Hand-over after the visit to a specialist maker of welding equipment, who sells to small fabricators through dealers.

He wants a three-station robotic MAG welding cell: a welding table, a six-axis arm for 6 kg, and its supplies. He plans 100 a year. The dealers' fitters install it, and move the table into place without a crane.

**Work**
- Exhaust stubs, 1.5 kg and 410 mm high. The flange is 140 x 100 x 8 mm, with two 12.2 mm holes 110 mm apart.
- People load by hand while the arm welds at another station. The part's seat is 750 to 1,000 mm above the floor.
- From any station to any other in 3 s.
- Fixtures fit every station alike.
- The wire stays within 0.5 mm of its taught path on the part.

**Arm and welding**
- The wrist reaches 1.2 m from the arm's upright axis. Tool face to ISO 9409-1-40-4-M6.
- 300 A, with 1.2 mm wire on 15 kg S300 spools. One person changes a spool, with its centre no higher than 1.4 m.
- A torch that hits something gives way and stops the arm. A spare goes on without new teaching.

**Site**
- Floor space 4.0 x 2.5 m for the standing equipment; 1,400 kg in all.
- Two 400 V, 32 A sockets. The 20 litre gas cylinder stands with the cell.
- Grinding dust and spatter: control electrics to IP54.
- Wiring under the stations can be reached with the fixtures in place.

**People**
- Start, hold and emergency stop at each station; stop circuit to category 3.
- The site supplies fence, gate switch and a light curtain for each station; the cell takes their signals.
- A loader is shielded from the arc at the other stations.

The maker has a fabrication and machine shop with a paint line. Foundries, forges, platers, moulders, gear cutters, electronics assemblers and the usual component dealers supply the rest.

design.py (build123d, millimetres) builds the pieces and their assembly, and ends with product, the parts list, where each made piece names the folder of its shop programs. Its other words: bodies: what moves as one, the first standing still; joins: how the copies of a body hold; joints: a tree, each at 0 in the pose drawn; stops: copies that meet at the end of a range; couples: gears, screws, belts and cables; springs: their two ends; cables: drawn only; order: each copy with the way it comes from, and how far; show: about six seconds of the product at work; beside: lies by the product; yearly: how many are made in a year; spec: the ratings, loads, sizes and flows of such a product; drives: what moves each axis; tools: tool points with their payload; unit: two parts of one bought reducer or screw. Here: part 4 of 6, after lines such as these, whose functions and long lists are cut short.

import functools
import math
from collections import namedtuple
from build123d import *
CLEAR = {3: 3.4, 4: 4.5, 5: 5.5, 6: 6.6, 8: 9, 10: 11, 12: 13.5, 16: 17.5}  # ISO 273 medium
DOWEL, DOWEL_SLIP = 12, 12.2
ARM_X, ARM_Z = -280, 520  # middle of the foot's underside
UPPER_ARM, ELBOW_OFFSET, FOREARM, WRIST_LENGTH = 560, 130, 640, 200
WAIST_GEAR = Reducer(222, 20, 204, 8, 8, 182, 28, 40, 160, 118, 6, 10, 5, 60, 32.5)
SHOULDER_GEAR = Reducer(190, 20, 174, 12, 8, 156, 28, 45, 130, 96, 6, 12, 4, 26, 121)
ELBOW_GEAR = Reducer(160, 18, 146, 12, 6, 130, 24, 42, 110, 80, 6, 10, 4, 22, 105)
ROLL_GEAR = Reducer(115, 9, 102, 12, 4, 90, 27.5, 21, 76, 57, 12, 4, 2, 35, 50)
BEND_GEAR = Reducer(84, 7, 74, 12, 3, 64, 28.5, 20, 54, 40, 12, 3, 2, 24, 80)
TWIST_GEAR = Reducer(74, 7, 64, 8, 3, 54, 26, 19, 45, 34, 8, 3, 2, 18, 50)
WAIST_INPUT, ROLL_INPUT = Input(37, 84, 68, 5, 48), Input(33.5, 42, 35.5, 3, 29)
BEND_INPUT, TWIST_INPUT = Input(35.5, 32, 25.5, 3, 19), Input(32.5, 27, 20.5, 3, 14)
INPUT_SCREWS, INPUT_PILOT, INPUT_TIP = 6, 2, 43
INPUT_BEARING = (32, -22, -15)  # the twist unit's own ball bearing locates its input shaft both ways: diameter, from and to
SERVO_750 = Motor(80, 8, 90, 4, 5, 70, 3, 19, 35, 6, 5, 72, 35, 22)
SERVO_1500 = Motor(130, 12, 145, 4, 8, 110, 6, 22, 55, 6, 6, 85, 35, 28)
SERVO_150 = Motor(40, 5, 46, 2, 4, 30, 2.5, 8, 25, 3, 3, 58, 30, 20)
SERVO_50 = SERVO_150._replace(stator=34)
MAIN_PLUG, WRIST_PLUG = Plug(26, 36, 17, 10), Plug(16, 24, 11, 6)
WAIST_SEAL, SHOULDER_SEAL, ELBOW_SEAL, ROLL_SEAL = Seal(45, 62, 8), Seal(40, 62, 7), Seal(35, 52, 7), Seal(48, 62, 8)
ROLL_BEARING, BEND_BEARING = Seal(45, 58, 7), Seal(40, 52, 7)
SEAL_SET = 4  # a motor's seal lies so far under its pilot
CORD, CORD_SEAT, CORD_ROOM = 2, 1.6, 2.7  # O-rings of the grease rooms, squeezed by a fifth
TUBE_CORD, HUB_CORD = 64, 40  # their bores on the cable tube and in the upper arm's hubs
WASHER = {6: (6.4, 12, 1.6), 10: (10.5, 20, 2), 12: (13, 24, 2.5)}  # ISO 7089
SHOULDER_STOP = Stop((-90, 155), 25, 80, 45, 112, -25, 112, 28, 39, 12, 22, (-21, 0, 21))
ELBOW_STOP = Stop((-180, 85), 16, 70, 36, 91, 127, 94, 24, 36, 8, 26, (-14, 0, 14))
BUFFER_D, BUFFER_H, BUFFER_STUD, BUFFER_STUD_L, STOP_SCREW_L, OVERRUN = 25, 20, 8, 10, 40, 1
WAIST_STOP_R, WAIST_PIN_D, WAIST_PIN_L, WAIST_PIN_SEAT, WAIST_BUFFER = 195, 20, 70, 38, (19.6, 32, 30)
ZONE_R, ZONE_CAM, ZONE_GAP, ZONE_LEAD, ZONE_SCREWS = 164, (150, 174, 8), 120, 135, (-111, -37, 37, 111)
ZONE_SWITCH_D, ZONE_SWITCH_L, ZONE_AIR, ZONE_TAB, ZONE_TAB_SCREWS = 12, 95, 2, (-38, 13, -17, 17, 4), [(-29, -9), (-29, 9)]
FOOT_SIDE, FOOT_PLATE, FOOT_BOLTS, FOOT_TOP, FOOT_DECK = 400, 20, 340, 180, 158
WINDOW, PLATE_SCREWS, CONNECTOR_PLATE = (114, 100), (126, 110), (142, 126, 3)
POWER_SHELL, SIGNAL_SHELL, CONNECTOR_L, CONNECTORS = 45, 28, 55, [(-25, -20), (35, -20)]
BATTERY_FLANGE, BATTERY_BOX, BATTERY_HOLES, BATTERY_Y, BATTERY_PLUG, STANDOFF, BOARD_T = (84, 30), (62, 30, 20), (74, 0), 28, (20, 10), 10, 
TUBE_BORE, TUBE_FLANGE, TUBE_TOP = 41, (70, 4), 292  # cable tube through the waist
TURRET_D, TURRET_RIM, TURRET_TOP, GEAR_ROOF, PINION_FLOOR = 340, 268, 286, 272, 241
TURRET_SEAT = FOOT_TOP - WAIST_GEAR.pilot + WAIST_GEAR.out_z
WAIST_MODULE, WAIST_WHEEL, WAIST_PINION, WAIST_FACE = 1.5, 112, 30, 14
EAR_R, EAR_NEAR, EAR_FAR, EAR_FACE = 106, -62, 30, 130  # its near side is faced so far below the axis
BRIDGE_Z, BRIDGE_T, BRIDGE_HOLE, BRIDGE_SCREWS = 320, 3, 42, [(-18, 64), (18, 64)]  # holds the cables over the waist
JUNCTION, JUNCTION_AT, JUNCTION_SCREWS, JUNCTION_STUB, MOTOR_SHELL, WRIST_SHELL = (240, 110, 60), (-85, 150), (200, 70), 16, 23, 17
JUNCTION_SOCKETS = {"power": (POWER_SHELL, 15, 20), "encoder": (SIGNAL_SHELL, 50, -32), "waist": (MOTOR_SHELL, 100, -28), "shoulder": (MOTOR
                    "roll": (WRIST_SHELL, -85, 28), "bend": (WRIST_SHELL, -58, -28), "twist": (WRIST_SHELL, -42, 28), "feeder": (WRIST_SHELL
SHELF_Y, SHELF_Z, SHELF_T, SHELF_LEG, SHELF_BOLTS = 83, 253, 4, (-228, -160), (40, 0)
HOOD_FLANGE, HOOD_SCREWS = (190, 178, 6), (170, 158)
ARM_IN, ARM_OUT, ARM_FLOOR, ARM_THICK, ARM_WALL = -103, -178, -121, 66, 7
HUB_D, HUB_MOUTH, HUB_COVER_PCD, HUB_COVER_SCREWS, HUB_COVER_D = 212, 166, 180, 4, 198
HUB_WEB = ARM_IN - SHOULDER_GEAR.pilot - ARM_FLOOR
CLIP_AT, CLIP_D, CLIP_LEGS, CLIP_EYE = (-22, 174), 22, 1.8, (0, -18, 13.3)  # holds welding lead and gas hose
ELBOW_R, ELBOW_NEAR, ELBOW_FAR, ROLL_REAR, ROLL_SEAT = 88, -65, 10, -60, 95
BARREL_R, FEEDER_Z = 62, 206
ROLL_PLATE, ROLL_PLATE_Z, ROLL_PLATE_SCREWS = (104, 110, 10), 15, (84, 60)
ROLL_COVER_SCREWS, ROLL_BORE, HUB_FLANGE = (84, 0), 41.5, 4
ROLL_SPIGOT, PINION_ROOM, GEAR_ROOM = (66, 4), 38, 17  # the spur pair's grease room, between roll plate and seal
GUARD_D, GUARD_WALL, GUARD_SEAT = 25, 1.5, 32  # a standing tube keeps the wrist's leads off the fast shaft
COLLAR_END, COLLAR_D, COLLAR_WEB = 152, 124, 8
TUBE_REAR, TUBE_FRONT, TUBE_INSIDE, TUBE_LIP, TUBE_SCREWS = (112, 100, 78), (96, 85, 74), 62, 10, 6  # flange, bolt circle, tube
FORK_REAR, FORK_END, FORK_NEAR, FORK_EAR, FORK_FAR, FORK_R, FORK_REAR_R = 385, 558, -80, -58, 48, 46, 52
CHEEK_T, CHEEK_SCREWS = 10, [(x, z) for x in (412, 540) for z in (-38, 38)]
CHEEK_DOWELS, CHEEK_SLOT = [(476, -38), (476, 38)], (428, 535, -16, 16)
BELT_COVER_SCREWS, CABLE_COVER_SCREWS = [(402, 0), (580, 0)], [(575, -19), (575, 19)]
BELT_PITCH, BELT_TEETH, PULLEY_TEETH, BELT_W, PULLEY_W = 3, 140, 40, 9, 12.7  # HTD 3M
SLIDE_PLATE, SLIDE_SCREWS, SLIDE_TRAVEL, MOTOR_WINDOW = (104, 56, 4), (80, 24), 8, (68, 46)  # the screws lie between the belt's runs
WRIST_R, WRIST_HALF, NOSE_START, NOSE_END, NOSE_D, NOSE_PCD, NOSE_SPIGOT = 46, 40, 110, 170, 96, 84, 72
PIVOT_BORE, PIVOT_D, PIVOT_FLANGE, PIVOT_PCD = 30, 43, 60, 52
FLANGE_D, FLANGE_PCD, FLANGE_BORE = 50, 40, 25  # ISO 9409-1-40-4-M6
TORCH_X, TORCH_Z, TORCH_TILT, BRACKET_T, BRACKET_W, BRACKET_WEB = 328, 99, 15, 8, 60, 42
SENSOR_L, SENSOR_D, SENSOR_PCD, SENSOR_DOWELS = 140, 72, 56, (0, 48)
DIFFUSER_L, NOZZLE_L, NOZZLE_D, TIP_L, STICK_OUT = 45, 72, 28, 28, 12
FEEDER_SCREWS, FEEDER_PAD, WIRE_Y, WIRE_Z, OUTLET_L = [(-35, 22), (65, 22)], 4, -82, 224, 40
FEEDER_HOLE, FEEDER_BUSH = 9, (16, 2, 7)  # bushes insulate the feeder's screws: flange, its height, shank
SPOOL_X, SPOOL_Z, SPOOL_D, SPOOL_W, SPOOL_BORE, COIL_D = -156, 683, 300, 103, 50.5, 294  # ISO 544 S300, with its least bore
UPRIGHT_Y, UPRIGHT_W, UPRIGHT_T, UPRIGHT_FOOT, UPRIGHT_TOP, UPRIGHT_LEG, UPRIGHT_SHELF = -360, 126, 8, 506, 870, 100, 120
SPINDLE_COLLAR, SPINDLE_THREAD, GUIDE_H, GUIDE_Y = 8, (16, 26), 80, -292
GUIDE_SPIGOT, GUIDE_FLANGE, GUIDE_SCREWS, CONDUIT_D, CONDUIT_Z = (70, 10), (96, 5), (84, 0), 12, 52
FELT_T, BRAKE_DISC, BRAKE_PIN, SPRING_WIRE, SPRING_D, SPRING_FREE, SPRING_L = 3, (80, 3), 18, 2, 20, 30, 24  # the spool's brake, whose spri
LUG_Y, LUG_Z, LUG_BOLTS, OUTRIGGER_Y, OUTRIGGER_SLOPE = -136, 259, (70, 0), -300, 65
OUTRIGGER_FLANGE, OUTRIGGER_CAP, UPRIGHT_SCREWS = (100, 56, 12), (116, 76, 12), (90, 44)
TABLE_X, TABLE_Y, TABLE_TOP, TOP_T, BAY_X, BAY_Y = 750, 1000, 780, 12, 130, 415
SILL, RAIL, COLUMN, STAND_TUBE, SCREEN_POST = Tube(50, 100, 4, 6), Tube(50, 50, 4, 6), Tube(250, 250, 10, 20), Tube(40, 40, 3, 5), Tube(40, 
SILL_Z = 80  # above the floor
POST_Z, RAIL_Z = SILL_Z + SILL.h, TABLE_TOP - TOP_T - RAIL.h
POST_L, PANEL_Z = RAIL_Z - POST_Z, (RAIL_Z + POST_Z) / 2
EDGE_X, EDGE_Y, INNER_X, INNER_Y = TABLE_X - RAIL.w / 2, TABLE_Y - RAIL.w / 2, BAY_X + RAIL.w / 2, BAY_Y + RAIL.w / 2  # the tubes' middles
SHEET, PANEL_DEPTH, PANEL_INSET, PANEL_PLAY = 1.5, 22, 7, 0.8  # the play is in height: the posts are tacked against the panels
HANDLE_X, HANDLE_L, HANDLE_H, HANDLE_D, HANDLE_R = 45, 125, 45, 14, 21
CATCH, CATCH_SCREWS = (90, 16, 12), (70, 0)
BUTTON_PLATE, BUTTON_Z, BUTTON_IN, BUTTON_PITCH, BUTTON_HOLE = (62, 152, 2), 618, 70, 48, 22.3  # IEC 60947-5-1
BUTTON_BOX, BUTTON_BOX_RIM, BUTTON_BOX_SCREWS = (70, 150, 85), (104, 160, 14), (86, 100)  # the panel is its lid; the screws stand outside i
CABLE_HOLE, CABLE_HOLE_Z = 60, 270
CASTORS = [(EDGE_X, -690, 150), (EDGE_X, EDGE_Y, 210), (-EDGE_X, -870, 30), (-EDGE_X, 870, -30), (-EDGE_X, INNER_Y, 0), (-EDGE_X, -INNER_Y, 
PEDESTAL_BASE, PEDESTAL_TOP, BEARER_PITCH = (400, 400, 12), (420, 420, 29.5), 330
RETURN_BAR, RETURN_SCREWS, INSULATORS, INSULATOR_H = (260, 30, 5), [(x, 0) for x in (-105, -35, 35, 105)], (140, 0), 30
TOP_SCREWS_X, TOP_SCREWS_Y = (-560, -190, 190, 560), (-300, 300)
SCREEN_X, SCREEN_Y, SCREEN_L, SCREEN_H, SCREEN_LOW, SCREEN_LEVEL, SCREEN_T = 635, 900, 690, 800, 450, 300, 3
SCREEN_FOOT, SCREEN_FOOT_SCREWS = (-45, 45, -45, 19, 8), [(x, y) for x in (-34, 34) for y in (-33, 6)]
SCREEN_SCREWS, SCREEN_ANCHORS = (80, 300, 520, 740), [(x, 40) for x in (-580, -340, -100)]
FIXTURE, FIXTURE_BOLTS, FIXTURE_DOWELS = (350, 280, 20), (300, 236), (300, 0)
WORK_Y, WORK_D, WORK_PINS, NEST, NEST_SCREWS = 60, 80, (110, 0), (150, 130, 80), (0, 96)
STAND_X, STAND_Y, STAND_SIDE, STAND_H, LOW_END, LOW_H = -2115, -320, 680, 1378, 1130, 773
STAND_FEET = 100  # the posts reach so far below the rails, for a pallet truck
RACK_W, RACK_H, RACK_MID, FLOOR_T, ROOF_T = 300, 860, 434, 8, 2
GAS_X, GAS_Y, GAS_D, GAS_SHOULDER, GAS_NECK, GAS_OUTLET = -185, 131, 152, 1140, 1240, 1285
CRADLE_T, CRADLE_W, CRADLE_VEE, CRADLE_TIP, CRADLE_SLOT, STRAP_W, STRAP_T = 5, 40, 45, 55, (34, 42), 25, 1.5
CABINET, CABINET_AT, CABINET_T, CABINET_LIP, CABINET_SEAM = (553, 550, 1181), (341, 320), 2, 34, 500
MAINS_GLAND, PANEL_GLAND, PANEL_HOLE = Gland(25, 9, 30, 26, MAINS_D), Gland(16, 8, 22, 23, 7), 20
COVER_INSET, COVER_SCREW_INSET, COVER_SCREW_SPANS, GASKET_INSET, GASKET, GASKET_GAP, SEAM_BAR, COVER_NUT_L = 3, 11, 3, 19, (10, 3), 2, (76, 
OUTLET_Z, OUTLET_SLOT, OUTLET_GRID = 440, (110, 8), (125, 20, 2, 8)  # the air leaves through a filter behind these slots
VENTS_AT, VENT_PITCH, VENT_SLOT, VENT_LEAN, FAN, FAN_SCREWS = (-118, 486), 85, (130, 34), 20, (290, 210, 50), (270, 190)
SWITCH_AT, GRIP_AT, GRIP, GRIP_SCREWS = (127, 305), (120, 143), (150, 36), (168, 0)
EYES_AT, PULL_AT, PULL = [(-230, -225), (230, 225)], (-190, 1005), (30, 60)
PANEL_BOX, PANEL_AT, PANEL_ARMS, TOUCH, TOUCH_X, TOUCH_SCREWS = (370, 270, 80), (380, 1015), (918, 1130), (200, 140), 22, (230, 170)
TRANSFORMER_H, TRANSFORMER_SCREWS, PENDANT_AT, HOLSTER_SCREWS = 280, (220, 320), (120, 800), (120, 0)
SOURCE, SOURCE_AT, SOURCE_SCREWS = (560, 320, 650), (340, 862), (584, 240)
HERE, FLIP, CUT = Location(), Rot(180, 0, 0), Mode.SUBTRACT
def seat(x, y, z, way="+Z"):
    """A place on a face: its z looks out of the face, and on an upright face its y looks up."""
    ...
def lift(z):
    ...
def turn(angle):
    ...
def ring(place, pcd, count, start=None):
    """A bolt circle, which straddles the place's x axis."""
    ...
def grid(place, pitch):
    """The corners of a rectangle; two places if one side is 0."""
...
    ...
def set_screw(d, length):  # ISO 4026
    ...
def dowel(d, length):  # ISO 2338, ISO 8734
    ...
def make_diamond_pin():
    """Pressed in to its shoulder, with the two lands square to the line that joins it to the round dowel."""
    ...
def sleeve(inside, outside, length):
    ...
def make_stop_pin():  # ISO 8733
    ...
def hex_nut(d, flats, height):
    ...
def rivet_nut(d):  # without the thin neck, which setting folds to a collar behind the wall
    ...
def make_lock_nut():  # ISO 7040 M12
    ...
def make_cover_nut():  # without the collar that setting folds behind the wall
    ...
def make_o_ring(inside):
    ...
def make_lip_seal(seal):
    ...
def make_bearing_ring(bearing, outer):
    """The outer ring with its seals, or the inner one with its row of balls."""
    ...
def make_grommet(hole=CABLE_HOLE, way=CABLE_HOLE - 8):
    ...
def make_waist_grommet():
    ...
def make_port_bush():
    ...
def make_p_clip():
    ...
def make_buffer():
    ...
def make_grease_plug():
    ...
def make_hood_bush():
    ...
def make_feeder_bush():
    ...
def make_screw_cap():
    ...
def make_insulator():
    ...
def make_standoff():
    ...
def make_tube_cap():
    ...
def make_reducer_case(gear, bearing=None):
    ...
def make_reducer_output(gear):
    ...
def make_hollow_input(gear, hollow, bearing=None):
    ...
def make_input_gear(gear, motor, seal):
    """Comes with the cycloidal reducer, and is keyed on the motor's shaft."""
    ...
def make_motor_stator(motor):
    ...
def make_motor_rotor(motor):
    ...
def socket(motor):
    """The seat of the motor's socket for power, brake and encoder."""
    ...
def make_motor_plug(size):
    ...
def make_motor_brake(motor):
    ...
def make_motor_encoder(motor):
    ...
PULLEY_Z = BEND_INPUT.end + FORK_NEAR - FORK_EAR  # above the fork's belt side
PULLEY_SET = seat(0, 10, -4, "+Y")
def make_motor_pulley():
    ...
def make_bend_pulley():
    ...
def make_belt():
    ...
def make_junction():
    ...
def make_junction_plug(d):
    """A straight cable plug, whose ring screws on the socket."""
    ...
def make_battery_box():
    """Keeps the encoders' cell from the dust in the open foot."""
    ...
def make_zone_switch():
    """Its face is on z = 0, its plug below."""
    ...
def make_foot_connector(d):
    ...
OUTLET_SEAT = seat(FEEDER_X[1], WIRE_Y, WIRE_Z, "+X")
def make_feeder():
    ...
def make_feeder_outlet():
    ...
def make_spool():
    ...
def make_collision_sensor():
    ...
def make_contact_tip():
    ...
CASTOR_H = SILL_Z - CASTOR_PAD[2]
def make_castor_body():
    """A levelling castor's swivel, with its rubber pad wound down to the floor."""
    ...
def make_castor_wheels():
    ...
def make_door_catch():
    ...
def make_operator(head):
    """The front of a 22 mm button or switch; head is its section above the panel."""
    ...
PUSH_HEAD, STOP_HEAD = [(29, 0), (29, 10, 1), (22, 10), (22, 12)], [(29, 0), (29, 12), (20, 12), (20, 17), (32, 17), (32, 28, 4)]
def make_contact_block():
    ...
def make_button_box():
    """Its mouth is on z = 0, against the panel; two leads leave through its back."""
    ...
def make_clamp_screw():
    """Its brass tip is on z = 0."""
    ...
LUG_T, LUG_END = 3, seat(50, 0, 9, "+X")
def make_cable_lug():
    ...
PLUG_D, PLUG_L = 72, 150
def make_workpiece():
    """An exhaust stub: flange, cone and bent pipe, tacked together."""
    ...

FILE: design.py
def make_transformer():
    with BuildPart() as transformer:
        plate((250, 350), 0, 4, 5)
        plate((70, 300), 4, TRANSFORMER_H)
        for y in (-102, 0, 102):
            plate((140, 98), 60, TRANSFORMER_H - 56, 25, Pos(0, y))
        rod(CLEAR[8], 0, 4, grid(HERE, TRANSFORMER_SCREWS), CUT)
    return transformer.part


def make_air_filter():
    with BuildPart() as mat:
        plate(FAN, -14, 0, 6)
        drill(grid(HERE, FAN_SCREWS), 4, 12)
    return mat.part


def make_filter_fan():
    with BuildPart() as fan:
        add(make_air_filter())
        plate((150, 150), -FAN[2], -14, 10)
        turned([(50, -FAN[2]), (142, -FAN[2]), (142, -14), (50, -14)], mode=CUT)
    return fan.part


def make_grip():
    with BuildPart() as grip:
        plate((GRIP[0] + 34, GRIP[1] + 14), 0, 4, 22)
        plate([side - 0.5 for side in GRIP], -22, 0, 16)
        plate([side - 5 for side in GRIP], -20, 4, 14, mode=CUT)
        rod(CLEAR[4], 0, 4, grid(HERE, GRIP_SCREWS), CUT)
    return grip.part


def make_cover_pull():
    with BuildPart() as pull:
        plate([side + 10 for side in PULL], 0, 2, 10)
        plate([side - 0.4 for side in PULL], -18, 0, 6)
        plate((PULL[0] + 1, PULL[1] / 3), -CABINET_T - 3, -CABINET_T)
        plate([side - 4 for side in PULL], -16, 2, 4, mode=CUT)
    return pull.part


def make_lifting_eye():  # DIN 580 M8
    with BuildPart() as eye:
        turned([(0, -13), (8, -13, 0.8), (8, 0), (20, 0), (20, 6, 2), (0, 6)])
        with Locations(seat(0, 0, 18.5, "-Y") * turn(90)):
            Torus(14, 4)
    return eye.part


def make_touch_panel():
    with BuildPart() as panel:
        plate([side + 16 for side in TOUCH_SCREWS], 0, 6, 6)
        plate(TOUCH, -40, 0, 2)
        plate([side - 10 for side in TOUCH], 4, 6, mode=CUT)
        rod(CLEAR[4], 0, 6, grid(HERE, TOUCH_SCREWS), CUT)
    return panel.part


def make_touch_glass():
    with BuildPart() as glass:
        plate([side - 13 for side in TOUCH], 4, 5)
    return glass.part


def make_pendant():
    with BuildPart() as pendant:
        plate((260, 165), 0, 42, 25)
        plate((155, 90), 41, 42, place=Pos(-20, 25), mode=CUT)
        rod(30, 42, 60, Pos(95, 50))  # emergency stop
        rod(22, 42, 48, Pos(95, 5))  # mode switch and its key
        plate((2.5, 20), 48, 66, 1, Pos(95, 5))
    return pendant.part


SOURCE_FRONT = seat(SOURCE[0] / 2, 0, 0, "+X")
SOURCE_POLES, SOURCE_GLAND = [(-70, 110), (70, 110)], turn(180) * SOURCE_FRONT * Pos(0, 110)


def make_welding_source():
    with BuildPart() as source:
        plate((SOURCE[0] + 56, SOURCE[1] - 40), 0, 4, 8)
        plate(SOURCE, 4, SOURCE[2], 10)
        plate((270, 200), -5, 0, 8, SOURCE_FRONT * Pos(0, 520), CUT)
        rod(42, -5, 20, spots(SOURCE_FRONT, [(-55, 525), (55, 525)]))
        rod(36, 0, 25, spots(SOURCE_FRONT, SOURCE_POLES) + [SOURCE_GLAND])
        for z in range(200, 380, 30):
            plate((240, 10), -4, 0, 0, SOURCE_FRONT * Pos(0, z), CUT)
        rod(CLEAR[8], 0, 4, grid(HERE, SOURCE_SCREWS), CUT)
    return source.part


GAS_PORT = seat(40, 0, GAS_OUTLET, "+X")  # W21.8 x 1/14


def make_gas_cylinder():
    r = GAS_D / 2
    with BuildPart() as cylinder:
        spun([(0, 0), (r, 0, 8), (r, GAS_SHOULDER, 70), (24, GAS_NECK - 15), (24, GAS_NECK), (16, GAS_NECK), (16, GAS_OUTLET + 25), (6, GAS_OUTLET + 25), (6, GAS_OUTLET + 35),
              (28, GAS_OUTLET + 35), (28, GAS_OUTLET + 47, 4), (0, GAS_OUTLET + 47)])
        rod(21.8, -30, 0, GAS_PORT)
    return cylinder.part


def make_regulator():
    with BuildPart() as regulator:
        hexagon(30, -12, 10)
        turned([(0, 10), (14, 10), (14, 25), (48, 25), (48, 75, 4), (12, 75), (12, 110), (0, 110)])
        rod(21.8, -12, 0, mode=CUT)
        for lean in (-35, 35):  # two gauges
            stem = lift(42) * turn(lean)
            rod(10, 0, 45, stem * seat(0, 0, 0, "+Y"))
            rod(52, -12, 12, stem * Pos(0, 66))
        rod(20, 0, 105, seat(0, 0, 96, "+Y"))  # flow meter
    return regulator.part


def make_cylinder_strap():
    """From an eye round each wing's tip over the cylinder, with the buckle in the middle."""
    half = STRAP_W / 2
    with BuildPart() as strap:
        for grow, mode in ((STRAP_T, Mode.ADD), (0, CUT)):
            r, tips = GAS_D / 2 + grow, [(wing * Pos(CRADLE_TIP + grow, CRADLE_T)).position for wing in WINGS]
            touch = [tip.normalized().rotate(Axis.Z, way * math.degrees(math.acos(r / tip.length))) * r for tip, way in zip(tips, (1, -1))]
            with BuildSketch():
                with BuildLine():
                    Polyline(touch[0], *tips, touch[1])
                    ThreePointArc(touch[1], (0, r), touch[0])
                make_face()
            extrude(amount=half, both=True, mode=mode)
        for wing in WINGS:
            slab(CRADLE_SLOT[1] - STRAP_T, CRADLE_TIP + STRAP_T, -STRAP_T, CRADLE_T + STRAP_T, -half, half, place=wing)
            slab(CRADLE_SLOT[1], CRADLE_TIP, 0, CRADLE_T, -half, half, place=wing, mode=CUT)
        slab(-18, 18, GAS_D / 2 + 0.5, GAS_D / 2 + 12, -half - 3, half + 3, 3)
    return strap.part


# ================================================================ where the units sit in the cell
UPRIGHT, ALONG_Y = Rot(0, -90, 0), turn(90)
SILLS, RAILS = lift(SILL_Z + SILL.h / 2), lift(RAIL_Z + RAIL.h / 2)
SIDE_TUBES, FRONT_TUBE = [Pos(0, -EDGE_Y) * turn(180), Pos(0, EDGE_Y)], Pos(EDGE_X, 0) * turn(-90)
BACK_TUBES, BAY_TUBES = [Pos(-EDGE_X, way * WIDE_X) * ALONG_Y for way in (-1, 1)], [Pos(0, -INNER_Y), Pos(0, INNER_Y) * FLIP]
POSTS = [(x, way * y) for way in (-1, 1) for x, y in [(x, EDGE_Y) for x in (-EDGE_X, -INNER_Y, INNER_Y, EDGE_X)] + [(x, INNER_Y) for x in (-EDGE_X, INNER_X, EDGE_X)]]
BACK_WALLS = [seat(PANEL_INSET - TABLE_X, way * WIDE_X, PANEL_Z, "-X") for way in (-1, 1)]
BAY_PORTS = [wall * Pos(0, CABLE_HOLE_Z - PANEL_Z, -PANEL_INSET) for wall in BAY_WALLS]
CASTOR_SEATS = [Pos(x, y, CASTOR_H) * turn(a) for x, y, a in CASTORS]
CATCHES = [RAILS * tube * seat(0, CATCH_Y, -RAIL.h / 2, "-Z") for tube in (SIDE_TUBES[0], FRONT_TUBE, SIDE_TUBES[1])]
PEDESTAL = Pos(ARM_X, 0, POST_Z)
BAR_TOP = PEDESTAL * RETURN_SEAT * lift(INSULATOR_H + RETURN_BAR[2])
BAR_LUGS = [at * turn(a) for at, a in zip(spots(BAR_TOP, RETURN_SCREWS), (180, 90, 90, 0))]
FIXTURE_LUGS = [station * FIXTURE_LUG for station in STATIONS]
CLAMPS = [station * riser * CLAMP_AXIS for station in STATIONS for riser in RISERS]
BACK_PLATE = FOOT * BOX_SEAT
BATTERY = BACK_PLATE * Pos(0, BATTERY_Y) * FLIP
ZONE_TABS = [FOOT * at for at in ZONE_SEATS]
ZONE_SWITCHES = [at * lift(TURRET_SEAT - ZONE_CAM[2] - ZONE_AIR - FOOT_TOP) for at in ZONE_TABS]
SOCKETS = {name: TURRET * JUNCTION_SEAT * Pos(u, v, JUNCTION[2]) for name, (_, u, v) in JUNCTION_SOCKETS.items()}
R1, R2, R3 = TURRET * WAIST_SEAT, TURRET * SHOULDER_SEAT, ELBOW * ELBOW_SEAT  # the reducers' cases, by axis
R4, R5, R6 = ELBOW * ROLL_FRONT, FORE * BEND_SEAT, WRIST * NOSE_SEAT * lift(NOSE_L)
OUT1, OUT2, OUT3 = FOOT * WAIST_SEAT, UPPER * seat(0, EAR_NEAR, 0, "-Y"), UPPER * lift(UPPER_ARM) * ELBOW_SEAT  # their outputs
OUT5 = WRIST * seat(0, FORK_EAR, 0, "+Y")
ROLL_LID, SLIDE, CHEEK = ELBOW * ROLL_BACK, FORE * SLIDE_SEAT, FORE * CHEEK_SIDE * lift(CHEEK_T)
M1, M2, M3 = TURRET * WAIST_MOTOR, TURRET * SHOULDER_MOTOR, ELBOW * ELBOW_MOTOR  # the motors
M4, M5, M6 = ROLL_LID * ROLL_MOTOR, SLIDE * FLIP * turn(180), WRIST * NOSE_SEAT * NOSE_MOTOR
ROTOR1 = M1 * turn(180 / WAIST_PINION + 90)  # turned into mesh
P1, P2, P3 = M1 * socket(SERVO_750) * turn(180), M2 * socket(SERVO_1500) * turn(-90), M3 * socket(SERVO_750) * turn(90)  # their plugs
P4, P5, P6 = M4 * socket(SERVO_150) * turn(180), M5 * socket(SERVO_150), M6 * socket(SERVO_50)
WHEEL1 = R1 * lift(INPUT_PILOT - WAIST_INPUT.end) * FLIP
PINION1, PINION4 = ROTOR1 * lift(-SERVO_750.shaft_l - 1), M4 * lift(-SERVO_150.shaft_l)
PULLEY_IN, PULLEY_OUT, INPUT6 = M5 * lift(-PULLEY_Z) * FLIP, R5 * lift(-BEND_INPUT.end) * FLIP, R6 * turn(90)
COLLAR_AT, TUBE_AT, PIVOT_AT = R4 * lift(ROLL_GEAR.out_z), FORE * seat(COLLAR_END, 0, 0, "+X"), CHEEK * Pos(FOREARM, 0)
TOOL, TORCH = WRIST * FLANGE_FACE, WRIST * TORCH_SEAT
TIP, SPOOL, GUIDE_AT = TORCH * NECK_TIP, TURRET * SPOOL_SEAT, TURRET * GUIDE_SEAT
OUTLET, FEEDER_FIXINGS = ELBOW * OUTLET_SEAT, spots(ELBOW * lift(FEEDER_Z + FEEDER_PAD + 4), FEEDER_SCREWS)
STOP_BLOCKS = {SHOULDER_STOP: TURRET * SHOULDER_BLOCK, ELBOW_STOP: ELBOW * ELBOW_BLOCK}
GREASE_PORTS = [TURRET * WAIST_FILL, *(UPPER * hub * lift(ARM_OUT - ARM_FLOOR) for hub, _ in ARM_HUBS), TURRET * WAIST_DRAIN, TURRET * SHOULDER_VENT, *(ELBOW * at for at in (ELBOW_VENT, *ROLL_PORTS))]
CASE = STAND * CABINET_SEAT
FRONT, INSIDE, COVERS, PANEL = CASE * CABINET_FRONT * FRONT_LOW, CASE * MOUNT_SEAT, CASE * COVER_SEAT, STAND * PANEL_SEAT
REAR_PORT, GAS, WELDER = CASE * CABINET_BACK * CABINET_PORT, STAND * GAS_SEAT, STAND * SOURCE_SEAT
GLAND, PLUGS = CASE * CABINET_BACK * GLAND_PORT, [STAND * seat(-230, y, PLUG_D / 2 - STAND_FEET, "-X") for y in (690, 860)]
FRONT_GLAND, AIR_OUTLET, COVER_BACK = CASE * CABINET_FRONT * PANEL_PORT, CASE * CABINET_BACK * Pos(0, OUTLET_Z), COVERS * lift(GASKET_GAP)
EARTHS = [INSIDE * EARTH_STUD, FOOT * FOOT_EARTH, TURRET * TURRET_EARTH, M3 * ELBOW_EARTH, CHEEK * CHEEK_EARTH, M6 * NOSE_EARTH]  # masked in painting
STAND_RAILS = [Pos(BAR, y, z) for y in (NEAR, FAR) for z in (NEAR, STAND_H - NEAR)] + [Pos(x, BAR, z) * ALONG_Y for x in (NEAR, FAR) for z in (NEAR, STAND_H - NEAR)]
STAND_RAILS += [Pos(BAR, FAR, LOW_H - NEAR), Pos(BAR, LOW_END - NEAR, NEAR), Pos(BAR, LOW_END - NEAR, LOW_H - NEAR)]
RACK_RAILS = [Pos(-RACK_RAIL, NEAR, z) for z in (NEAR, RACK_MID, RACK_H - NEAR)] + [Pos(-RACK_RAIL, RACK_W - NEAR, NEAR), Pos(NEAR - RACK_W, BAR, NEAR) * ALONG_Y]
CRADLES = [STAND * Pos(GAS_X, GAS_Y, z) for z in (RACK_MID, RACK_H - NEAR)]


def case_screws(place, gear, length):
    return [at * cap_screw(gear.screw, length) for at in ring(place * lift(gear.thick), gear.pcd, gear.count)]


def output_screws(place, gear, web, length):
    return [at * cap_screw(gear.out_screw, length) for at in ring(place * lift(gear.out_z + web), gear.out_pcd, gear.out_count)]


def output_washers(place, gear):
    return [at * sleeve(*WASHER[gear.out_screw]) for at in ring(place * lift(gear.out_z + HUB_WEB), gear.out_pcd, gear.out_count)]


def input_screws(place, hollow, web, length):
    return [at * cap_screw(hollow.screw, length) for at in ring(place * lift(-hollow.end - web) * FLIP, hollow.pcd, INPUT_SCREWS)]


def motor_screws(place, motor, length):
    return [at * cap_screw(motor.screw, length) for at in ring(place * lift(motor.plate), motor.pcd, motor.count)]


def block_screws(stop):
    return [at * cap_screw(stop.screw, STOP_SCREW_L) for at in stop_screws(STOP_BLOCKS[stop] * lift(stop.grip), stop)]


def junction_plugs(d):
    return [SOCKETS[name] * make_junction_plug(d) for name, (shell, *_) in JUNCTION_SOCKETS.items() if shell == d]


def seal_place(place, motor, seal):
    return place * lift(-motor.pilot_h - SEAL_SET - seal.width)


if __name__ == "__main__":
    side_sill, side_rail = make_outer_sill(EDGE_X), make_outer_rail(EDGE_X, TOP_SCREWS_X)
    back_sill, back_rail = make_outer_sill(BACK_HALF, doors=False), make_outer_rail(BACK_HALF)
    bay_sill, door, handle, bush = make_bay_sill(), make_door(), make_door_handle(), make_door_bush()
    narrow_panel, wide_panel, bay_panel, button_panel = make_panel(NARROW), make_panel(WIDE), make_panel(2 * BAY_Y, cables=True), make_panel(NARROW, buttons=True)
    castor_pad, castor, castor_wheels, block, standoff = make_castor_pad(), make_castor_body(), make_castor_wheels(), make_contact_block(), make_standoff()
    fixture_plate, nest, riser, clamp_screw, workpiece = make_fixture_plate(), make_nest(), make_riser(), make_clamp_screw(), make_workpiece()
    assembly = Compound(children=[
        *[SILLS * at * side_sill for at in SIDE_TUBES],  # Side sill
        SILLS * FRONT_TUBE * make_outer_sill(EDGE_Y),  # Front sill-1
        *[SILLS * at * back_sill for at in BACK_TUBES],  # Back sill
        *[SILLS * at * bay_sill for at in BAY_TUBES],  # Bay sill
        *[SILLS * Pos(x, -BAY_Y) * ALONG_Y * make_tube(SILL, 2 * BAY_Y) for x in (ARM_X - BEARER_PITCH / 2, ARM_X + BEARER_PITCH / 2, INNER_X)],  # Cross sill
        *[Pos(x, y, POST_Z) * UPRIGHT * make_tube(RAIL, POST_L) for x, y in POSTS],  # Post
        *[RAILS * at * side_rail for at in SIDE_TUBES],  # Side rail
        RAILS * FRONT_TUBE * make_outer_rail(EDGE_Y, TOP_SCREWS_Y),  # Front rail-1
        *[RAILS * at * back_rail for at in BACK_TUBES],  # Back rail
        RAILS * BAY_TUBES[0] * make_bay_rail(),  # Bay rail-1
        RAILS * BAY_TUBES[1] * make_bay_rail(far=True),  # Far bay rail-1
        RAILS * Pos(INNER_X, 0) * ALONG_Y * make_cross_rail(),  # Cross rail-1
        PEDESTAL * make_pedestal_base(),  # Pedestal base-1
        PEDESTAL * lift(PEDESTAL_BASE[2]) * UPRIGHT * make_tube(COLUMN, COLUMN_L),  # Pedestal column-1
        FOOT * make_pedestal_top(),  # Pedestal top-1
        *[side * Pos(-NARROW_X, 0) * narrow_panel for side in SIDES[::2]],  # Narrow panel
        *[side * Pos(NARROW_X, 0) * button_panel for side in SIDES[::2]],  # Narrow button panel
        *[at * wide_panel for at in [SIDES[1] * Pos(-WIDE_X, 0), *BACK_WALLS]],  # Wide panel
        SIDES[1] * Pos(WIDE_X, 0) * make_panel(WIDE, buttons=True),  # Wide button panel-1
        *[wall * lift(-PANEL_INSET) * bay_panel for wall in BAY_WALLS],  # Bay panel
        *[at * make_grommet() for at in BAY_PORTS],  # Grommet
        *[Pos(x, y, CASTOR_H) * castor_pad for x, y, _ in CASTORS],  # Castor pad
        *[at * castor for at in CASTOR_SEATS],  # Levelling castor
        *[at * castor_wheels for at in CASTOR_SEATS],  # Castor wheels
        *[at * door for at in HUNG_DOORS],  # Door
        *[at * DOOR_HANDLE * handle for at in HUNG_DOORS],  # Door handle
        *[at * button_screw(6, 12) for leaf in HUNG_DOORS for at in grid(leaf * DOOR_HANDLE * lift(-SHEET) * FLIP, (0, HANDLE_L))],  # Handle screw
        *[leaf * at * bush for leaf in DOORS for at in DOOR_BUSHES],  # Door bush
        *[leaf * at * lift(BUSH_L) * button_screw(6, 25) for leaf in DOORS for at in DOOR_BUSHES],  # Door pivot screw
        *[at * make_door_catch() for at in CATCHES],  # Door catch
        *[at * button_screw(4, 20) for catch in CATCHES for at in grid(catch * lift(CATCH[2]), CATCH_SCREWS)],  # Catch screw
        *[at * make_button_plate() for at in BUTTON_PLATES],  # Button plate
        *[at * Pos(*BUTTONS[0], BUTTON_PLATE[2]) * make_operator(STOP_HEAD) for at in BUTTON_PLATES],  # Emergency stop

        *[at * Pos(*button, BUTTON_PLATE[2]) * make_operator(PUSH_HEAD) for at in BUTTON_PLATES for button in BUTTONS[1:]],  # Push button
        *[at * Pos(*BUTTONS[0], -SHEET) * FLIP * block for at in BUTTON_PLATES],  # Stop contact block
        *[at * Pos(*button, -SHEET) * FLIP * block for at in BUTTON_PLATES for button in BUTTONS[1:]],  # Contact block
        *[at * lift(-SHEET) * make_button_box() for at in BUTTON_PLATES],  # Button box
        *[at * button_screw(4, 12) for place in BUTTON_PLATES for at in grid(place, BUTTON_BOX_SCREWS)],  # Button box screw
        *[at * make_insulator() for at in grid(PEDESTAL * RETURN_SEAT, INSULATORS)],  # Bar insulator
        BAR_TOP * lift(-RETURN_BAR[2]) * make_return_bar(),  # Return bar-1
        *[at * cap_screw(8, 16) for at in grid(BAR_TOP, INSULATORS)],  # Insulator screw
        *[at * make_cable_lug() for at in BAR_LUGS + FIXTURE_LUGS],  # Cable lug
        *[at * lift(LUG_T) * cap_screw(8, 20) for at in BAR_LUGS],  # Return bar screw
        *[at * lift(-RETURN_BAR[2]) * FLIP * hex_nut(8, 13, 6.8) for at in BAR_LUGS],  # Return bar nut
        *[at * lift(LUG_T) * cap_screw(8, 20) for at in FIXTURE_LUGS],  # Lug screw
        lift(TABLE_TOP - TOP_T) * make_top_plate(0),  # Near top plate-1
        lift(TABLE_TOP - TOP_T) * make_top_plate(1),  # Middle top plate-1
        lift(TABLE_TOP - TOP_T) * make_top_plate(2),  # Far top plate-1
        *[at * rivet_nut(8) for at in spots(lift(TABLE_TOP - TOP_T), TOP_SCREWS)],  # Rivet nut M8
        *[at * rivet_nut(6) for at in [leaf * at for leaf in DOORS for at in DOOR_BUSHES] + [screen * at * lift(-SCREEN_T) for screen in SCREENS for at in SCREEN_FIXINGS]],  # Rivet nut M6
        *[at * sunk_screw(8, 30) for at in spots(lift(TABLE_TOP), TOP_SCREWS)],  # Top screw
        *[at * make_screen_foot() for at in SCREENS],  # Screen foot
        *[at * UPRIGHT * make_screen_post() for at in SCREENS],  # Screen post
        *[at * cap_screw(8, 16) for screen in SCREENS for at in spots(screen * lift(SCREEN_FOOT[4]), SCREEN_FOOT_SCREWS)],  # Screen foot screw
        *[at * make_screen() for at in SCREENS],  # Screen
        *[screen * at * button_screw(6, 20) for screen in SCREENS for at in SCREEN_FIXINGS],  # Screen screw
        *[at * button_screw(6, 12) for screen in SCREENS for at in spots(screen * lift(SCREEN_T), SCREEN_ANCHORS)],  # Screen anchor screw
        *[at * make_tube_cap() for at in [*(screen * lift(SCREEN_H) for screen in SCREENS), STAND * Pos(NEAR - RACK_W, NEAR, RACK_H), *(STAND * seat(BAR + PANEL_ARM, NEAR, z, "+X") for z in PANEL_ARMS)]],  # Tube cap
        *[at * fixture_plate for at in STATIONS],  # Fixture plate
        *[at * NEST_SEAT * nest for at in STATIONS],  # Nest
        *[station * at * riser for station in STATIONS for at in RISERS],  # Riser
        *[station * at * sunk_screw(8, 35) for station in STATIONS for at in FIXTURE_SCREWS],  # Riser screw
        *[at * dowel(DOWEL, 30) for station in STATIONS for at in grid(station * NEST_SEAT * lift(NEST[2] - 16), WORK_PINS)],  # Locating pin
        *[at * clamp_screw for at in CLAMPS],  # Clamp screw
        *[at * dowel(DOWEL, 30) for station in STATIONS for at in grid(station * lift(-TOP_T), FIXTURE_DOWELS)],  # Fixture dowel
        *[at * cap_screw(12, 35) for station in STATIONS for at in grid(station * lift(FIXTURE[2]), FIXTURE_BOLTS)],  # Fixture bolt
        *[at * NEST_SEAT * lift(NEST[2]) * workpiece for at in STATIONS],  # Workpiece
        # foot and waist
        FOOT * make_foot(),  # Foot-1
        *[at * dowel(DOWEL, 30) for at in spots(FOOT * lift(-18), FOOT_DOWELS)],  # Foot dowel
        *[at * cap_screw(16, 45) for at in grid(FOOT * lift(FOOT_PLATE), (FOOT_BOLTS, FOOT_BOLTS))],  # Foot bolt
        BACK_PLATE * make_connector_plate(),  # Connector plate-1
        *[at * cap_screw(5, 12) for at in grid(BACK_PLATE * lift(CONNECTOR_PLATE[2]), PLATE_SCREWS)],  # Connector plate screw
        BACK_PLATE * Pos(*CONNECTORS[0], CONNECTOR_PLATE[2]) * make_foot_connector(POWER_SHELL),  # Arm connector-1
        BACK_PLATE * Pos(*CONNECTORS[1], CONNECTOR_PLATE[2]) * make_foot_connector(SIGNAL_SHELL),  # Signal connector-1
        BACK_PLATE * Pos(*CONNECTORS[0]) * FLIP * hex_nut(POWER_SHELL, 52, 5),  # Connector nut-1
        BACK_PLATE * Pos(*CONNECTORS[1]) * FLIP * hex_nut(SIGNAL_SHELL, 34, 5),  # Signal connector nut-1
        BATTERY * lift(STANDOFF) * make_battery_box(),  # Battery box-1
        *[at * standoff for at in grid(BATTERY, BATTERY_HOLES) + [INSIDE * post for post in INTERFACE_POSTS]],  # Standoff
        *[at * lift(STANDOFF + BOARD_T) * button_screw(3, 6) for at in grid(BATTERY, BATTERY_HOLES) + [INSIDE * post for post in INTERFACE_POSTS]],  # Board screw
        FOOT * lift(TUBE_TOP - TUBE_LENGTH) * make_cable_tube(),  # Cable tube-1
        *[FOOT * end * make_tube_liner() for end in (lift(TUBE_TOP), lift(TUBE_TOP - TUBE_LENGTH) * FLIP)],  # Tube liner
        FOOT * lift(FOOT_TOP - WAIST_GEAR.pilot - CORD_SEAT / 2) * make_o_ring(TUBE_CORD),  # Tube O-ring-1
        R1 * make_reducer_case(WAIST_GEAR),  # Waist reducer case-1
        OUT1 * make_reducer_output(WAIST_GEAR),  # Waist reducer carrier-1
        R1 * make_hollow_input(WAIST_GEAR, WAIST_INPUT),  # Waist reducer input-1
        R1 * lift(-CORD_SEAT / 2) * make_o_ring(WAIST_GEAR.body),  # Waist O-ring-1
        *case_screws(R1, WAIST_GEAR, 35),  # Waist case screw
        *output_screws(OUT1, WAIST_GEAR, FOOT_TOP - WAIST_GEAR.pilot - FOOT_DECK, 35),  # Waist carrier screw
        WHEEL1 * make_waist_wheel(),  # Waist wheel-1
        *input_screws(R1, WAIST_INPUT, WAIST_FACE - INPUT_PILOT, 20),  # Waist wheel screw
        PINION1 * make_waist_pinion(),  # Waist pinion-1
        PINION1 * FLIP * make_pinion_washer(),  # Pinion washer-1
        PINION1 * FLIP * lift(2) * cap_screw(5, 16),  # Pinion screw-1
        *[at * make_motor_stator(SERVO_750) for at in (M1, M3)],  # Servo 750 stator
        *[at * make_motor_rotor(SERVO_750) for at in (ROTOR1, M3)],  # Servo 750 rotor
        *[at * make_motor_brake(SERVO_750) for at in (M1, M3)],  # Servo 750 brake
        *[at * make_motor_encoder(SERVO_750) for at in (M1, M3)],  # Servo 750 encoder
        *[at * make_motor_plug(MAIN_PLUG) for at in (P1, P3)],  # Servo 750 plug
        *motor_screws(M1, SERVO_750, 16) + motor_screws(M3, SERVO_750, 16),  # Servo 750 screw
        # turret and shoulder
        TURRET * make_turret(),  # Turret-1
        TURRET * lift(TURRET_TOP - WAIST_SEAL.width) * make_lip_seal(WAIST_SEAL),  # Waist seal-1
        *[at * make_grease_plug() for at in GREASE_PORTS],  # Grease plug
        *[at * lift(-WAIST_PIN_SEAT) * make_stop_pin() for at in (TURRET * WAIST_PIN, FOOT * FOOT_PIN)],  # Waist stop pin
        FOOT * FOOT_PIN * sleeve(*WAIST_BUFFER),  # Waist buffer-1
        TURRET * CAM_SEAT * make_zone_cam(),  # Zone cam-1
        *[TURRET * CAM_SEAT * at * lift(ZONE_CAM[2]) * sunk_screw(5, 16) for at in CAM_SCREWS],  # Zone cam screw
        *[at * make_zone_tab() for at in ZONE_TABS],  # Zone tab
        *[at * cap_screw(5, 12) for tab in ZONE_TABS for at in spots(tab * lift(ZONE_TAB[4]), ZONE_TAB_SCREWS)],  # Zone tab screw
        *[at * make_zone_switch() for at in ZONE_SWITCHES],  # Zone switch
        *[tab * side * hex_nut(ZONE_SWITCH_D, 17, 4) for tab in ZONE_TABS for side in (FLIP * turn(30), lift(ZONE_TAB[4]) * turn(30))],  # Zone switch nut
        UPPER * ARM_PINS[SHOULDER_STOP] * lift(-SHOULDER_STOP.seat) * dowel(SHOULDER_STOP.pin, SHOULDER_STOP.pin_l),  # Shoulder stop pin-1
        UPPER * ARM_PINS[ELBOW_STOP] * lift(-ELBOW_STOP.seat) * dowel(ELBOW_STOP.pin, ELBOW_STOP.pin_l),  # Arm stop pin-1
        STOP_BLOCKS[SHOULDER_STOP] * make_stop_block(SHOULDER_STOP),  # Shoulder stop block-1
        STOP_BLOCKS[ELBOW_STOP] * make_stop_block(ELBOW_STOP),  # Elbow stop block-1
        *block_screws(SHOULDER_STOP),  # Shoulder block screw
        *block_screws(ELBOW_STOP),  # Elbow block screw
        *[at * end * make_buffer() for stop, at in STOP_BLOCKS.items() for end in stop_ends(stop)],  # Stop buffer
        TURRET * JUNCTION_SEAT * make_junction(),  # Harness junction-1
        *[at * button_screw(5, 12) for at in grid(TURRET * JUNCTION_SEAT * lift(-SHELF_T) * FLIP, JUNCTION_SCREWS)],  # Junction screw
        TURRET * make_junction_shelf(),  # Junction shelf-1
        *[at * cap_screw(8, 16) for at in grid(TURRET * SHELF_SEAT * lift(SHELF_T), SHELF_BOLTS)],  # Shelf bolt
        *junction_plugs(POWER_SHELL),  # Power trunk plug
        *junction_plugs(SIGNAL_SHELL),  # Signal trunk plug
        *junction_plugs(MOTOR_SHELL),  # Main lead plug
        *junction_plugs(WRIST_SHELL),  # Wrist lead plug
        TURRET * make_harness_bridge(),  # Harness bridge-1
        *[at * button_screw(5, 10) for at in spots(TURRET * lift(TURRET_TOP + BRIDGE_T), BRIDGE_SCREWS)],  # Bridge screw
        TURRET * lift(BRIDGE_Z + BRIDGE_T) * make_waist_grommet(),  # Waist grommet-1
        TURRET * HOOD_SEAT * make_waist_hood(),  # Waist hood-1
        TURRET * HOOD_SEAT * HOOD_PORT * make_hood_bush(),  # Hood bush-1
        *[at * cap_screw(6, 14) for at in grid(TURRET * HOOD_SEAT * lift(HOOD_FLANGE[2]), HOOD_SCREWS)],  # Hood screw
        R2 * make_reducer_case(SHOULDER_GEAR),  # Shoulder reducer case-1
        OUT2 * make_reducer_output(SHOULDER_GEAR),  # Shoulder reducer carrier-1
        M2 * make_input_gear(SHOULDER_GEAR, SERVO_1500, SHOULDER_SEAL),  # Shoulder input gear-1
        M2 * lift(-SERVO_1500.shaft_l - INPUT_TIP) * FLIP * cap_screw(6, 55),  # Shoulder gear screw-1
        R2 * lift(-CORD_SEAT / 2) * make_o_ring(SHOULDER_GEAR.body),  # Shoulder O-ring-1
        seal_place(M2, SERVO_1500, SHOULDER_SEAL) * make_lip_seal(SHOULDER_SEAL),  # Shoulder seal-1
        *case_screws(R2, SHOULDER_GEAR, 35),  # Shoulder case screw
        *output_washers(OUT2, SHOULDER_GEAR),  # Shoulder carrier washer
        *output_screws(OUT2, SHOULDER_GEAR, HUB_WEB + WASHER[12][2], 35),  # Shoulder carrier screw
        M2 * make_motor_stator(SERVO_1500),  # Servo 1000 stator-1
        M2 * make_motor_rotor(SERVO_1500),  # Servo 1000 rotor-1
        M2 * make_motor_brake(SERVO_1500),  # Servo 1000 brake-1
        M2 * make_motor_encoder(SERVO_1500),  # Servo 1000 encoder-1
        P2 * make_motor_plug(MAIN_PLUG),  # Servo 1000 plug-1
        *motor_screws(M2, SERVO_1500, 25),  # Servo 1000 screw
        # upper arm and elbow
        UPPER * make_upper_arm(),  # Upper arm-1
        *[at * lift(gear.out_z + CORD_SEAT / 2) * make_o_ring(HUB_CORD) for at, gear in ((OUT2, SHOULDER_GEAR), (OUT3, ELBOW_GEAR))],  # Hub O-ring
        *[UPPER * port * make_port_bush() for port in ARM_PORTS],  # Port bush
        UPPER * CLIP_SEAT * make_p_clip(),  # Lead clip-1
        UPPER * CLIP_SEAT * lift(CLIP_LEGS) * cap_screw(5, 12),  # Lead clip screw-1
        *[UPPER * hub * make_hub_cover() for hub, _ in ARM_HUBS],  # Hub cover
        *[at * button_screw(4, 10) for hub, _ in ARM_HUBS for at in ring(UPPER * hub * lift(3.5), HUB_COVER_PCD, HUB_COVER_SCREWS)],  # Hub cover screw
        ELBOW * make_elbow_housing(),  # Elbow housing-1
        R3 * make_reducer_case(ELBOW_GEAR),  # Elbow reducer case-1
        OUT3 * make_reducer_output(ELBOW_GEAR),  # Elbow reducer carrier-1
        M3 * make_input_gear(ELBOW_GEAR, SERVO_750, ELBOW_SEAL),  # Elbow input gear-1
        M3 * lift(-SERVO_750.shaft_l - INPUT_TIP) * FLIP * cap_screw(5, 55),  # Elbow gear screw-1
        R3 * lift(-CORD_SEAT / 2) * make_o_ring(ELBOW_GEAR.body),  # Elbow O-ring-1
        seal_place(M3, SERVO_750, ELBOW_SEAL) * make_lip_seal(ELBOW_SEAL),  # Elbow seal-1
        *case_screws(R3, ELBOW_GEAR, 30),  # Elbow case screw
        *output_washers(OUT3, ELBOW_GEAR),  # Elbow carrier washer
        *output_screws(OUT3, ELBOW_GEAR, HUB_WEB + WASHER[10][2], 30),  # Elbow carrier screw
        # roll
        R4 * make_reducer_case(ROLL_GEAR),  # Roll reducer case-1
        R4 * make_reducer_output(ROLL_GEAR),  # Roll reducer output-1
        R4 * make_hollow_input(ROLL_GEAR, ROLL_INPUT),  # Roll reducer input-1
        *case_screws(R4, ROLL_GEAR, 16),  # Roll case screw
        *output_screws(R4, ROLL_GEAR, COLLAR_WEB, 16),  # Roll output screw
        R4 * lift(SHAFT_START - ROLL_SEAT) * make_roll_shaft(),  # Roll shaft-1
        *input_screws(R4, ROLL_INPUT, HUB_FLANGE, 8),  # Roll shaft screw
        ROLL_LID * lift(-GEAR_ROOM) * FLIP * make_lip_seal(ROLL_SEAL),  # Roll seal-1
        ROLL_LID * lift(ROLL_PLATE[2] - 1) * FLIP * sleeve(GUARD_BORE, GUARD_D, GUARD_L),  # Guard tube-1
        ROLL_LID * lift(ROLL_PLATE[2]) * make_guard_bush(GUARD_BUSH),  # Guard bush-1
        COLLAR_AT * lift(COLLAR_WEB) * make_guard_bush(GUARD_BEARING),  # Collar bush-1
        PINION4 * make_roll_pinion(),  # Roll pinion-1
        *[at * set_screw(3, 6) for at in (PINION4 * ROLL_PINION_SET, PULLEY_IN * PULLEY_SET)],  # Hub set screw
        ROLL_LID * make_roll_plate(),  # Roll plate-1
        *[at * cap_screw(5, 20) for at in grid(ROLL_LID * Pos(0, ROLL_PLATE_Z, ROLL_PLATE[2]), ROLL_PLATE_SCREWS)],  # Roll plate screw
        ROLL_LID * lift(-ROLL_SPIGOT[1]) * make_bearing_ring(ROLL_BEARING, outer=True),  # Roll bearing outer-1
        ROLL_LID * lift(-ROLL_SPIGOT[1]) * make_bearing_ring(ROLL_BEARING, outer=False),  # Roll bearing inner-1
        ROLL_LID * lift(ROLL_PLATE[2]) * make_roll_cover(),  # Roll cover-1
        *[at * button_screw(4, 12) for at in grid(ROLL_LID * Pos(0, ROLL_PLATE_Z, ROLL_PLATE[2] + 4), ROLL_COVER_SCREWS)],  # Roll cover screw
        *[at * make_motor_stator(SERVO_150) for at in (M4, M5)],  # Servo 150 stator
        *[at * make_motor_rotor(SERVO_150) for at in (M4, M5)],  # Servo 150 rotor
        *[at * make_motor_brake(SERVO_150) for at in (M4, M5)],  # Servo 150 brake
        *[at * make_motor_encoder(SERVO_150) for at in (M4, M5)],  # Servo 150 encoder
        *[at * make_motor_plug(WRIST_PLUG) for at in (P4, P5)],  # Servo 150 plug
        *motor_screws(M4, SERVO_150, 12) + motor_screws(M5, SERVO_150, 12) + motor_screws(M6, SERVO_50, 12),  # Wrist motor screw
        # forearm and bend
        COLLAR_AT * make_forearm_collar(),  # Forearm collar-1
        TUBE_AT * make_forearm_tube(),  # Forearm tube-1
        *[at * lift(-10.5) * dowel(5, 20) for at in (TUBE_AT * REAR_DOWEL, FORE * FORK_DOWEL)],  # Forearm dowel
        *[at * cap_screw(5, 20) for at in ring(TUBE_AT * lift(TUBE_LIP), TUBE_REAR[1], TUBE_SCREWS, 0) + ring(FORE * FORK_BACK * lift(TUBE_LIP), TUBE_FRONT[1], TUBE_SCREWS)],  # Forearm screw
        FORE * make_wrist_fork(),  # Wrist fork-1
        R5 * make_reducer_case(BEND_GEAR),  # Bend reducer case-1
        OUT5 * make_reducer_output(BEND_GEAR),  # Bend reducer output-1
        R5 * make_hollow_input(BEND_GEAR, BEND_INPUT),  # Bend reducer input-1
        *case_screws(R5, BEND_GEAR, 14),  # Bend case screw
        *output_screws(OUT5, BEND_GEAR, 10 - BEND_GEAR.pilot, 14),  # Bend output screw
        SLIDE * make_slide_plate(),  # Slide plate-1
        *[at * cap_screw(4, 12) for at in grid(SLIDE * lift(SLIDE_PLATE[2]), SLIDE_SCREWS)],  # Slide screw
        PULLEY_IN * make_motor_pulley(),  # Motor pulley-1
        PULLEY_OUT * make_bend_pulley(),  # Bend pulley-1
        *input_screws(R5, BEND_INPUT, HUB_FLANGE, 8),  # Pulley screw
        SLIDE * lift(PULLEY_Z + PULLEY_W / 2) * make_belt(),  # Belt-1
        FORE * BELT_SIDE * make_belt_cover(),  # Belt cover-1
        FORE * CHEEK_SIDE * make_fork_cheek(),  # Fork cheek-1
        *[at * dowel(5, 20) for at in spots(FORE * CHEEK_SIDE * lift(-10.5), CHEEK_DOWELS)],  # Cheek dowel
        *[at * cap_screw(5, 20) for at in spots(CHEEK, CHEEK_SCREWS)],  # Cheek screw
        PIVOT_AT * make_wrist_pivot(),  # Wrist pivot-1
        *[at * button_screw(3, 10) for at in ring(PIVOT_AT * lift(3), PIVOT_PCD, 4)],  # Wrist pivot screw
        PIVOT_AT * lift(-PIVOT_L) * FLIP * make_bearing_ring(BEND_BEARING, outer=True),  # Bend bearing outer-1
        PIVOT_AT * lift(-PIVOT_L) * FLIP * make_bearing_ring(BEND_BEARING, outer=False),  # Bend bearing inner-1
        CHEEK * make_cable_cover(),  # Cable cover-1
        *[at * button_screw(4, 12) for at in spots(FORE * BELT_SIDE * lift(4), BELT_COVER_SCREWS) + spots(CHEEK * lift(4), CABLE_COVER_SCREWS)],  # Side cover screw
        # wrist and twist
        WRIST * make_wrist_body(),  # Wrist body-1
        WRIST * NOSE_SEAT * make_wrist_nose(),  # Wrist nose-1
        *[at * cap_screw(4, 40) for at in ring(WRIST * NOSE_SEAT * lift(NOSE_L / 2), NOSE_PCD, 4)],  # Nose screw
        M6 * make_motor_stator(SERVO_50),  # Servo 50 stator-1
        M6 * make_motor_rotor(SERVO_50),  # Servo 50 rotor-1
        M6 * make_motor_brake(SERVO_50),  # Servo 50 brake-1
        M6 * make_motor_encoder(SERVO_50),  # Servo 50 encoder-1
        P6 * make_motor_plug(WRIST_PLUG),  # Servo 50 plug-1
        R6 * make_reducer_case(TWIST_GEAR, INPUT_BEARING),  # Twist reducer case-1
        R6 * make_reducer_output(TWIST_GEAR),  # Twist reducer output-1
        INPUT6 * make_hollow_input(TWIST_GEAR, TWIST_INPUT, INPUT_BEARING),  # Twist reducer input-1
        *case_screws(R6, TWIST_GEAR, 14),  # Twist case screw
        INPUT6 * lift(-TWIST_INPUT.end) * make_twist_coupling(),  # Twist coupling-1
        *input_screws(INPUT6, TWIST_INPUT, HUB_FLANGE, 8),  # Coupling screw
        TOOL * make_tool_flange(),  # Tool flange-1
        *output_screws(R6, TWIST_GEAR, FLANGE_T - 4, 12),  # Flange screw
        # torch and wire
        WRIST * make_torch_bracket(),  # Torch bracket-1
        TOOL * make_bracket_spigot(),  # Bracket spigot-1
        TORCH * SENSOR_DOWEL * lift(BRACKET_T) * FLIP * dowel(5, 20),  # Sensor dowel-1
        TORCH * SENSOR_DIAMOND * FLIP * make_diamond_pin(),  # Sensor diamond pin-1
        TOOL * FLANGE_PIN * lift(-8) * dowel(6, 16),  # Flange dowel-1
        *[at * cap_screw(6, 16) for at in ring(TOOL * lift(BRACKET_T), FLANGE_PCD, 4)],  # Bracket screw
        TORCH * make_collision_sensor(),  # Collision sensor-1
        *[at * cap_screw(5, 16) for at in ring(TORCH * lift(BRACKET_T), SENSOR_PCD, 4)],  # Sensor screw
        TORCH * make_neck_sleeve(),  # Neck sleeve-1
        *[TORCH * at * set_screw(6, 8) for at in NECK_SETS],  # Neck set screw
        *[TORCH * at * make_screw_cap() for at in NECK_CAPS],  # Screw cap

        TORCH * make_torch_neck(),  # Torch neck-1
        TORCH * make_neck_jacket(),  # Neck jacket-1
        TIP * make_gas_diffuser(),  # Gas diffuser-1
        TIP * lift(DIFFUSER_L) * make_contact_tip(),  # Contact tip-1
        TIP * make_nozzle_bush(),  # Nozzle bush-1
        TIP * make_gas_nozzle(),  # Gas nozzle-1
        ELBOW * lift(FEEDER_Z) * make_feeder_pad(),  # Feeder pad-1
        ELBOW * make_feeder(),  # Wire feeder-1
        OUTLET * make_feeder_outlet(),  # Feeder outlet-1
        *[at * make_feeder_bush() for at in FEEDER_FIXINGS],  # Feeder bush
        *[at * lift(FEEDER_BUSH[1]) * sleeve(*WASHER[6]) for at in FEEDER_FIXINGS],  # Feeder washer
        *[at * lift(FEEDER_BUSH[1] + WASHER[6][2]) * cap_screw(6, 25) for at in FEEDER_FIXINGS],  # Feeder screw
        TURRET * LUG_SEAT * make_outrigger_flange(),  # Outrigger flange-1
        TURRET * OUTRIGGER_ROOT * make_outrigger_tube(OUTRIGGER_ARM, ARM_MITRES),  # Outrigger arm-1
        TURRET * OUTRIGGER_ROOT * Pos(OUTRIGGER_ARM, 0) * turn(OUTRIGGER_SLOPE) * make_outrigger_tube(OUTRIGGER_POST, POST_MITRES),  # Outrigger post-1
        TURRET * CAP_SEAT * lift(-OUTRIGGER_CAP[2]) * make_outrigger_cap(),  # Outrigger cap-1
        *[at * cap_screw(12, 30) for at in grid(TURRET * LUG_SEAT * lift(OUTRIGGER_FLANGE[2]), LUG_BOLTS)],  # Outrigger bolt
        TURRET * make_spool_upright(),  # Spool upright-1
        *[at * cap_screw(8, 20) for at in grid(TURRET * CAP_SEAT * lift(UPRIGHT_T), UPRIGHT_SCREWS)],  # Upright screw
        SPOOL * make_spool_spindle(),  # Spool spindle-1
        SPOOL * lift(-UPRIGHT_T) * FLIP * cap_screw(SPINDLE_THREAD[0], 30),  # Spindle screw-1
        SPOOL * lift(SPINDLE_COLLAR) * make_spool(),  # Spool-1
        SPOOL * lift(SPINDLE_COLLAR + 5) * sleeve(200, COIL_D, SPOOL_W - 10),  # Wire coil-1
        SPOOL * Pos(BRAKE_PIN, 0, SPINDLE_L - 10) * dowel(5, 20),  # Spindle pin-1
        SPOOL * lift(BRAKE_Z) * FLIP * sleeve(52, BRAKE_DISC[0], FELT_T),  # Brake felt-1
        SPOOL * lift(BRAKE_Z) * make_spool_washer(),  # Spool washer-1
        SPOOL * lift(SPRING_Z) * sleeve(SPRING_D - 2 * SPRING_WIRE, SPRING_D, SPRING_L),  # Spool spring-1
        SPOOL * lift(SPRING_Z + SPRING_L) * sleeve(*WASHER[12]),  # Spool nut washer-1
        SPOOL * lift(SPRING_Z + SPRING_L + WASHER[12][2]) * make_lock_nut(),  # Spool nut-1
        GUIDE_AT * make_wire_guide(),  # Wire guide-1
        GUIDE_AT * make_wire_inlet(),  # Wire inlet-1
        *[at * button_screw(5, 12) for at in grid(GUIDE_AT * lift(GUIDE_FLANGE[1]), GUIDE_SCREWS)],  # Guide screw
        GUIDE_AT * GUIDE_SET * set_screw(6, 16),  # Conduit set screw-1
        # stand
        *[STAND * Pos(x, y, -STAND_FEET) * UPRIGHT * make_tube(STAND_TUBE, STAND_H + STAND_FEET) for y in (NEAR, FAR) for x in (NEAR, FAR)],  # Stand post
        *[STAND * Pos(x, LOW_END - NEAR, -STAND_FEET) * UPRIGHT * make_tube(STAND_TUBE, LOW_H + STAND_FEET) for x in (NEAR, FAR)],  # Low post
        STAND * Pos(NEAR - RACK_W, NEAR, -STAND_FEET) * UPRIGHT * make_tube(STAND_TUBE, RACK_H + STAND_FEET),  # Rack post-1
        *[STAND * at * make_tube(STAND_TUBE, STAND_RAIL) for at in STAND_RAILS],  # Stand rail
        *[STAND * Pos(x, STAND_SIDE, z) * ALONG_Y * make_tube(STAND_TUBE, LOW_RAIL) for x in (NEAR, FAR) for z in (NEAR, LOW_H - NEAR)],  # Low rail
        *[STAND * at * make_tube(STAND_TUBE, RACK_RAIL) for at in RACK_RAILS],  # Rack rail
        *[STAND * Pos(BAR, NEAR, z) * make_tube(STAND_TUBE, PANEL_ARM) for z in PANEL_ARMS],  # Panel arm
        STAND * lift(BAR) * make_stand_floor(),  # Stand floor-1
        STAND * lift(BAR) * make_low_floor(),  # Low floor-1
        STAND * lift(BAR) * make_rack_floor(),  # Rack floor-1
        STAND * lift(STAND_H) * make_stand_roof(),  # Stand roof-1
        STAND * lift(LOW_H) * make_low_roof(),  # Low roof-1
        PANEL * lift(-PANEL_BOX[2] - CABINET_T) * make_panel_back(),  # Panel back-1
        PANEL * lift(-PANEL_BOX[2] - CABINET_T) * FLIP * make_grommet(PANEL_HOLE, PANEL_GLAND.lead),  # Panel grommet-1
        PANEL * make_panel_box(),  # Panel box-1
        PANEL * Pos(TOUCH_X, 0) * make_touch_panel(),  # Touch panel-1
        PANEL * Pos(TOUCH_X, 0) * make_touch_glass(),  # Touch screen-1
        *[at * button_screw(4, 16) for at in grid(PANEL * Pos(TOUCH_X, 0, 6), TOUCH_SCREWS)],  # Touch panel screw
        CASE * make_cabinet_shell(),  # Cabinet shell-1
        CASE * CABINET_FRONT * make_cabinet_front(),  # Cabinet front-1
        CASE * CABINET_BACK * make_cabinet_back(),  # Cabinet back-1
        CASE * make_seam_bar(),  # Seam bar-1
        *[at * make_cover_nut() for at in spots(COVERS, COVER_SCREWS)],  # Cover rivet nut
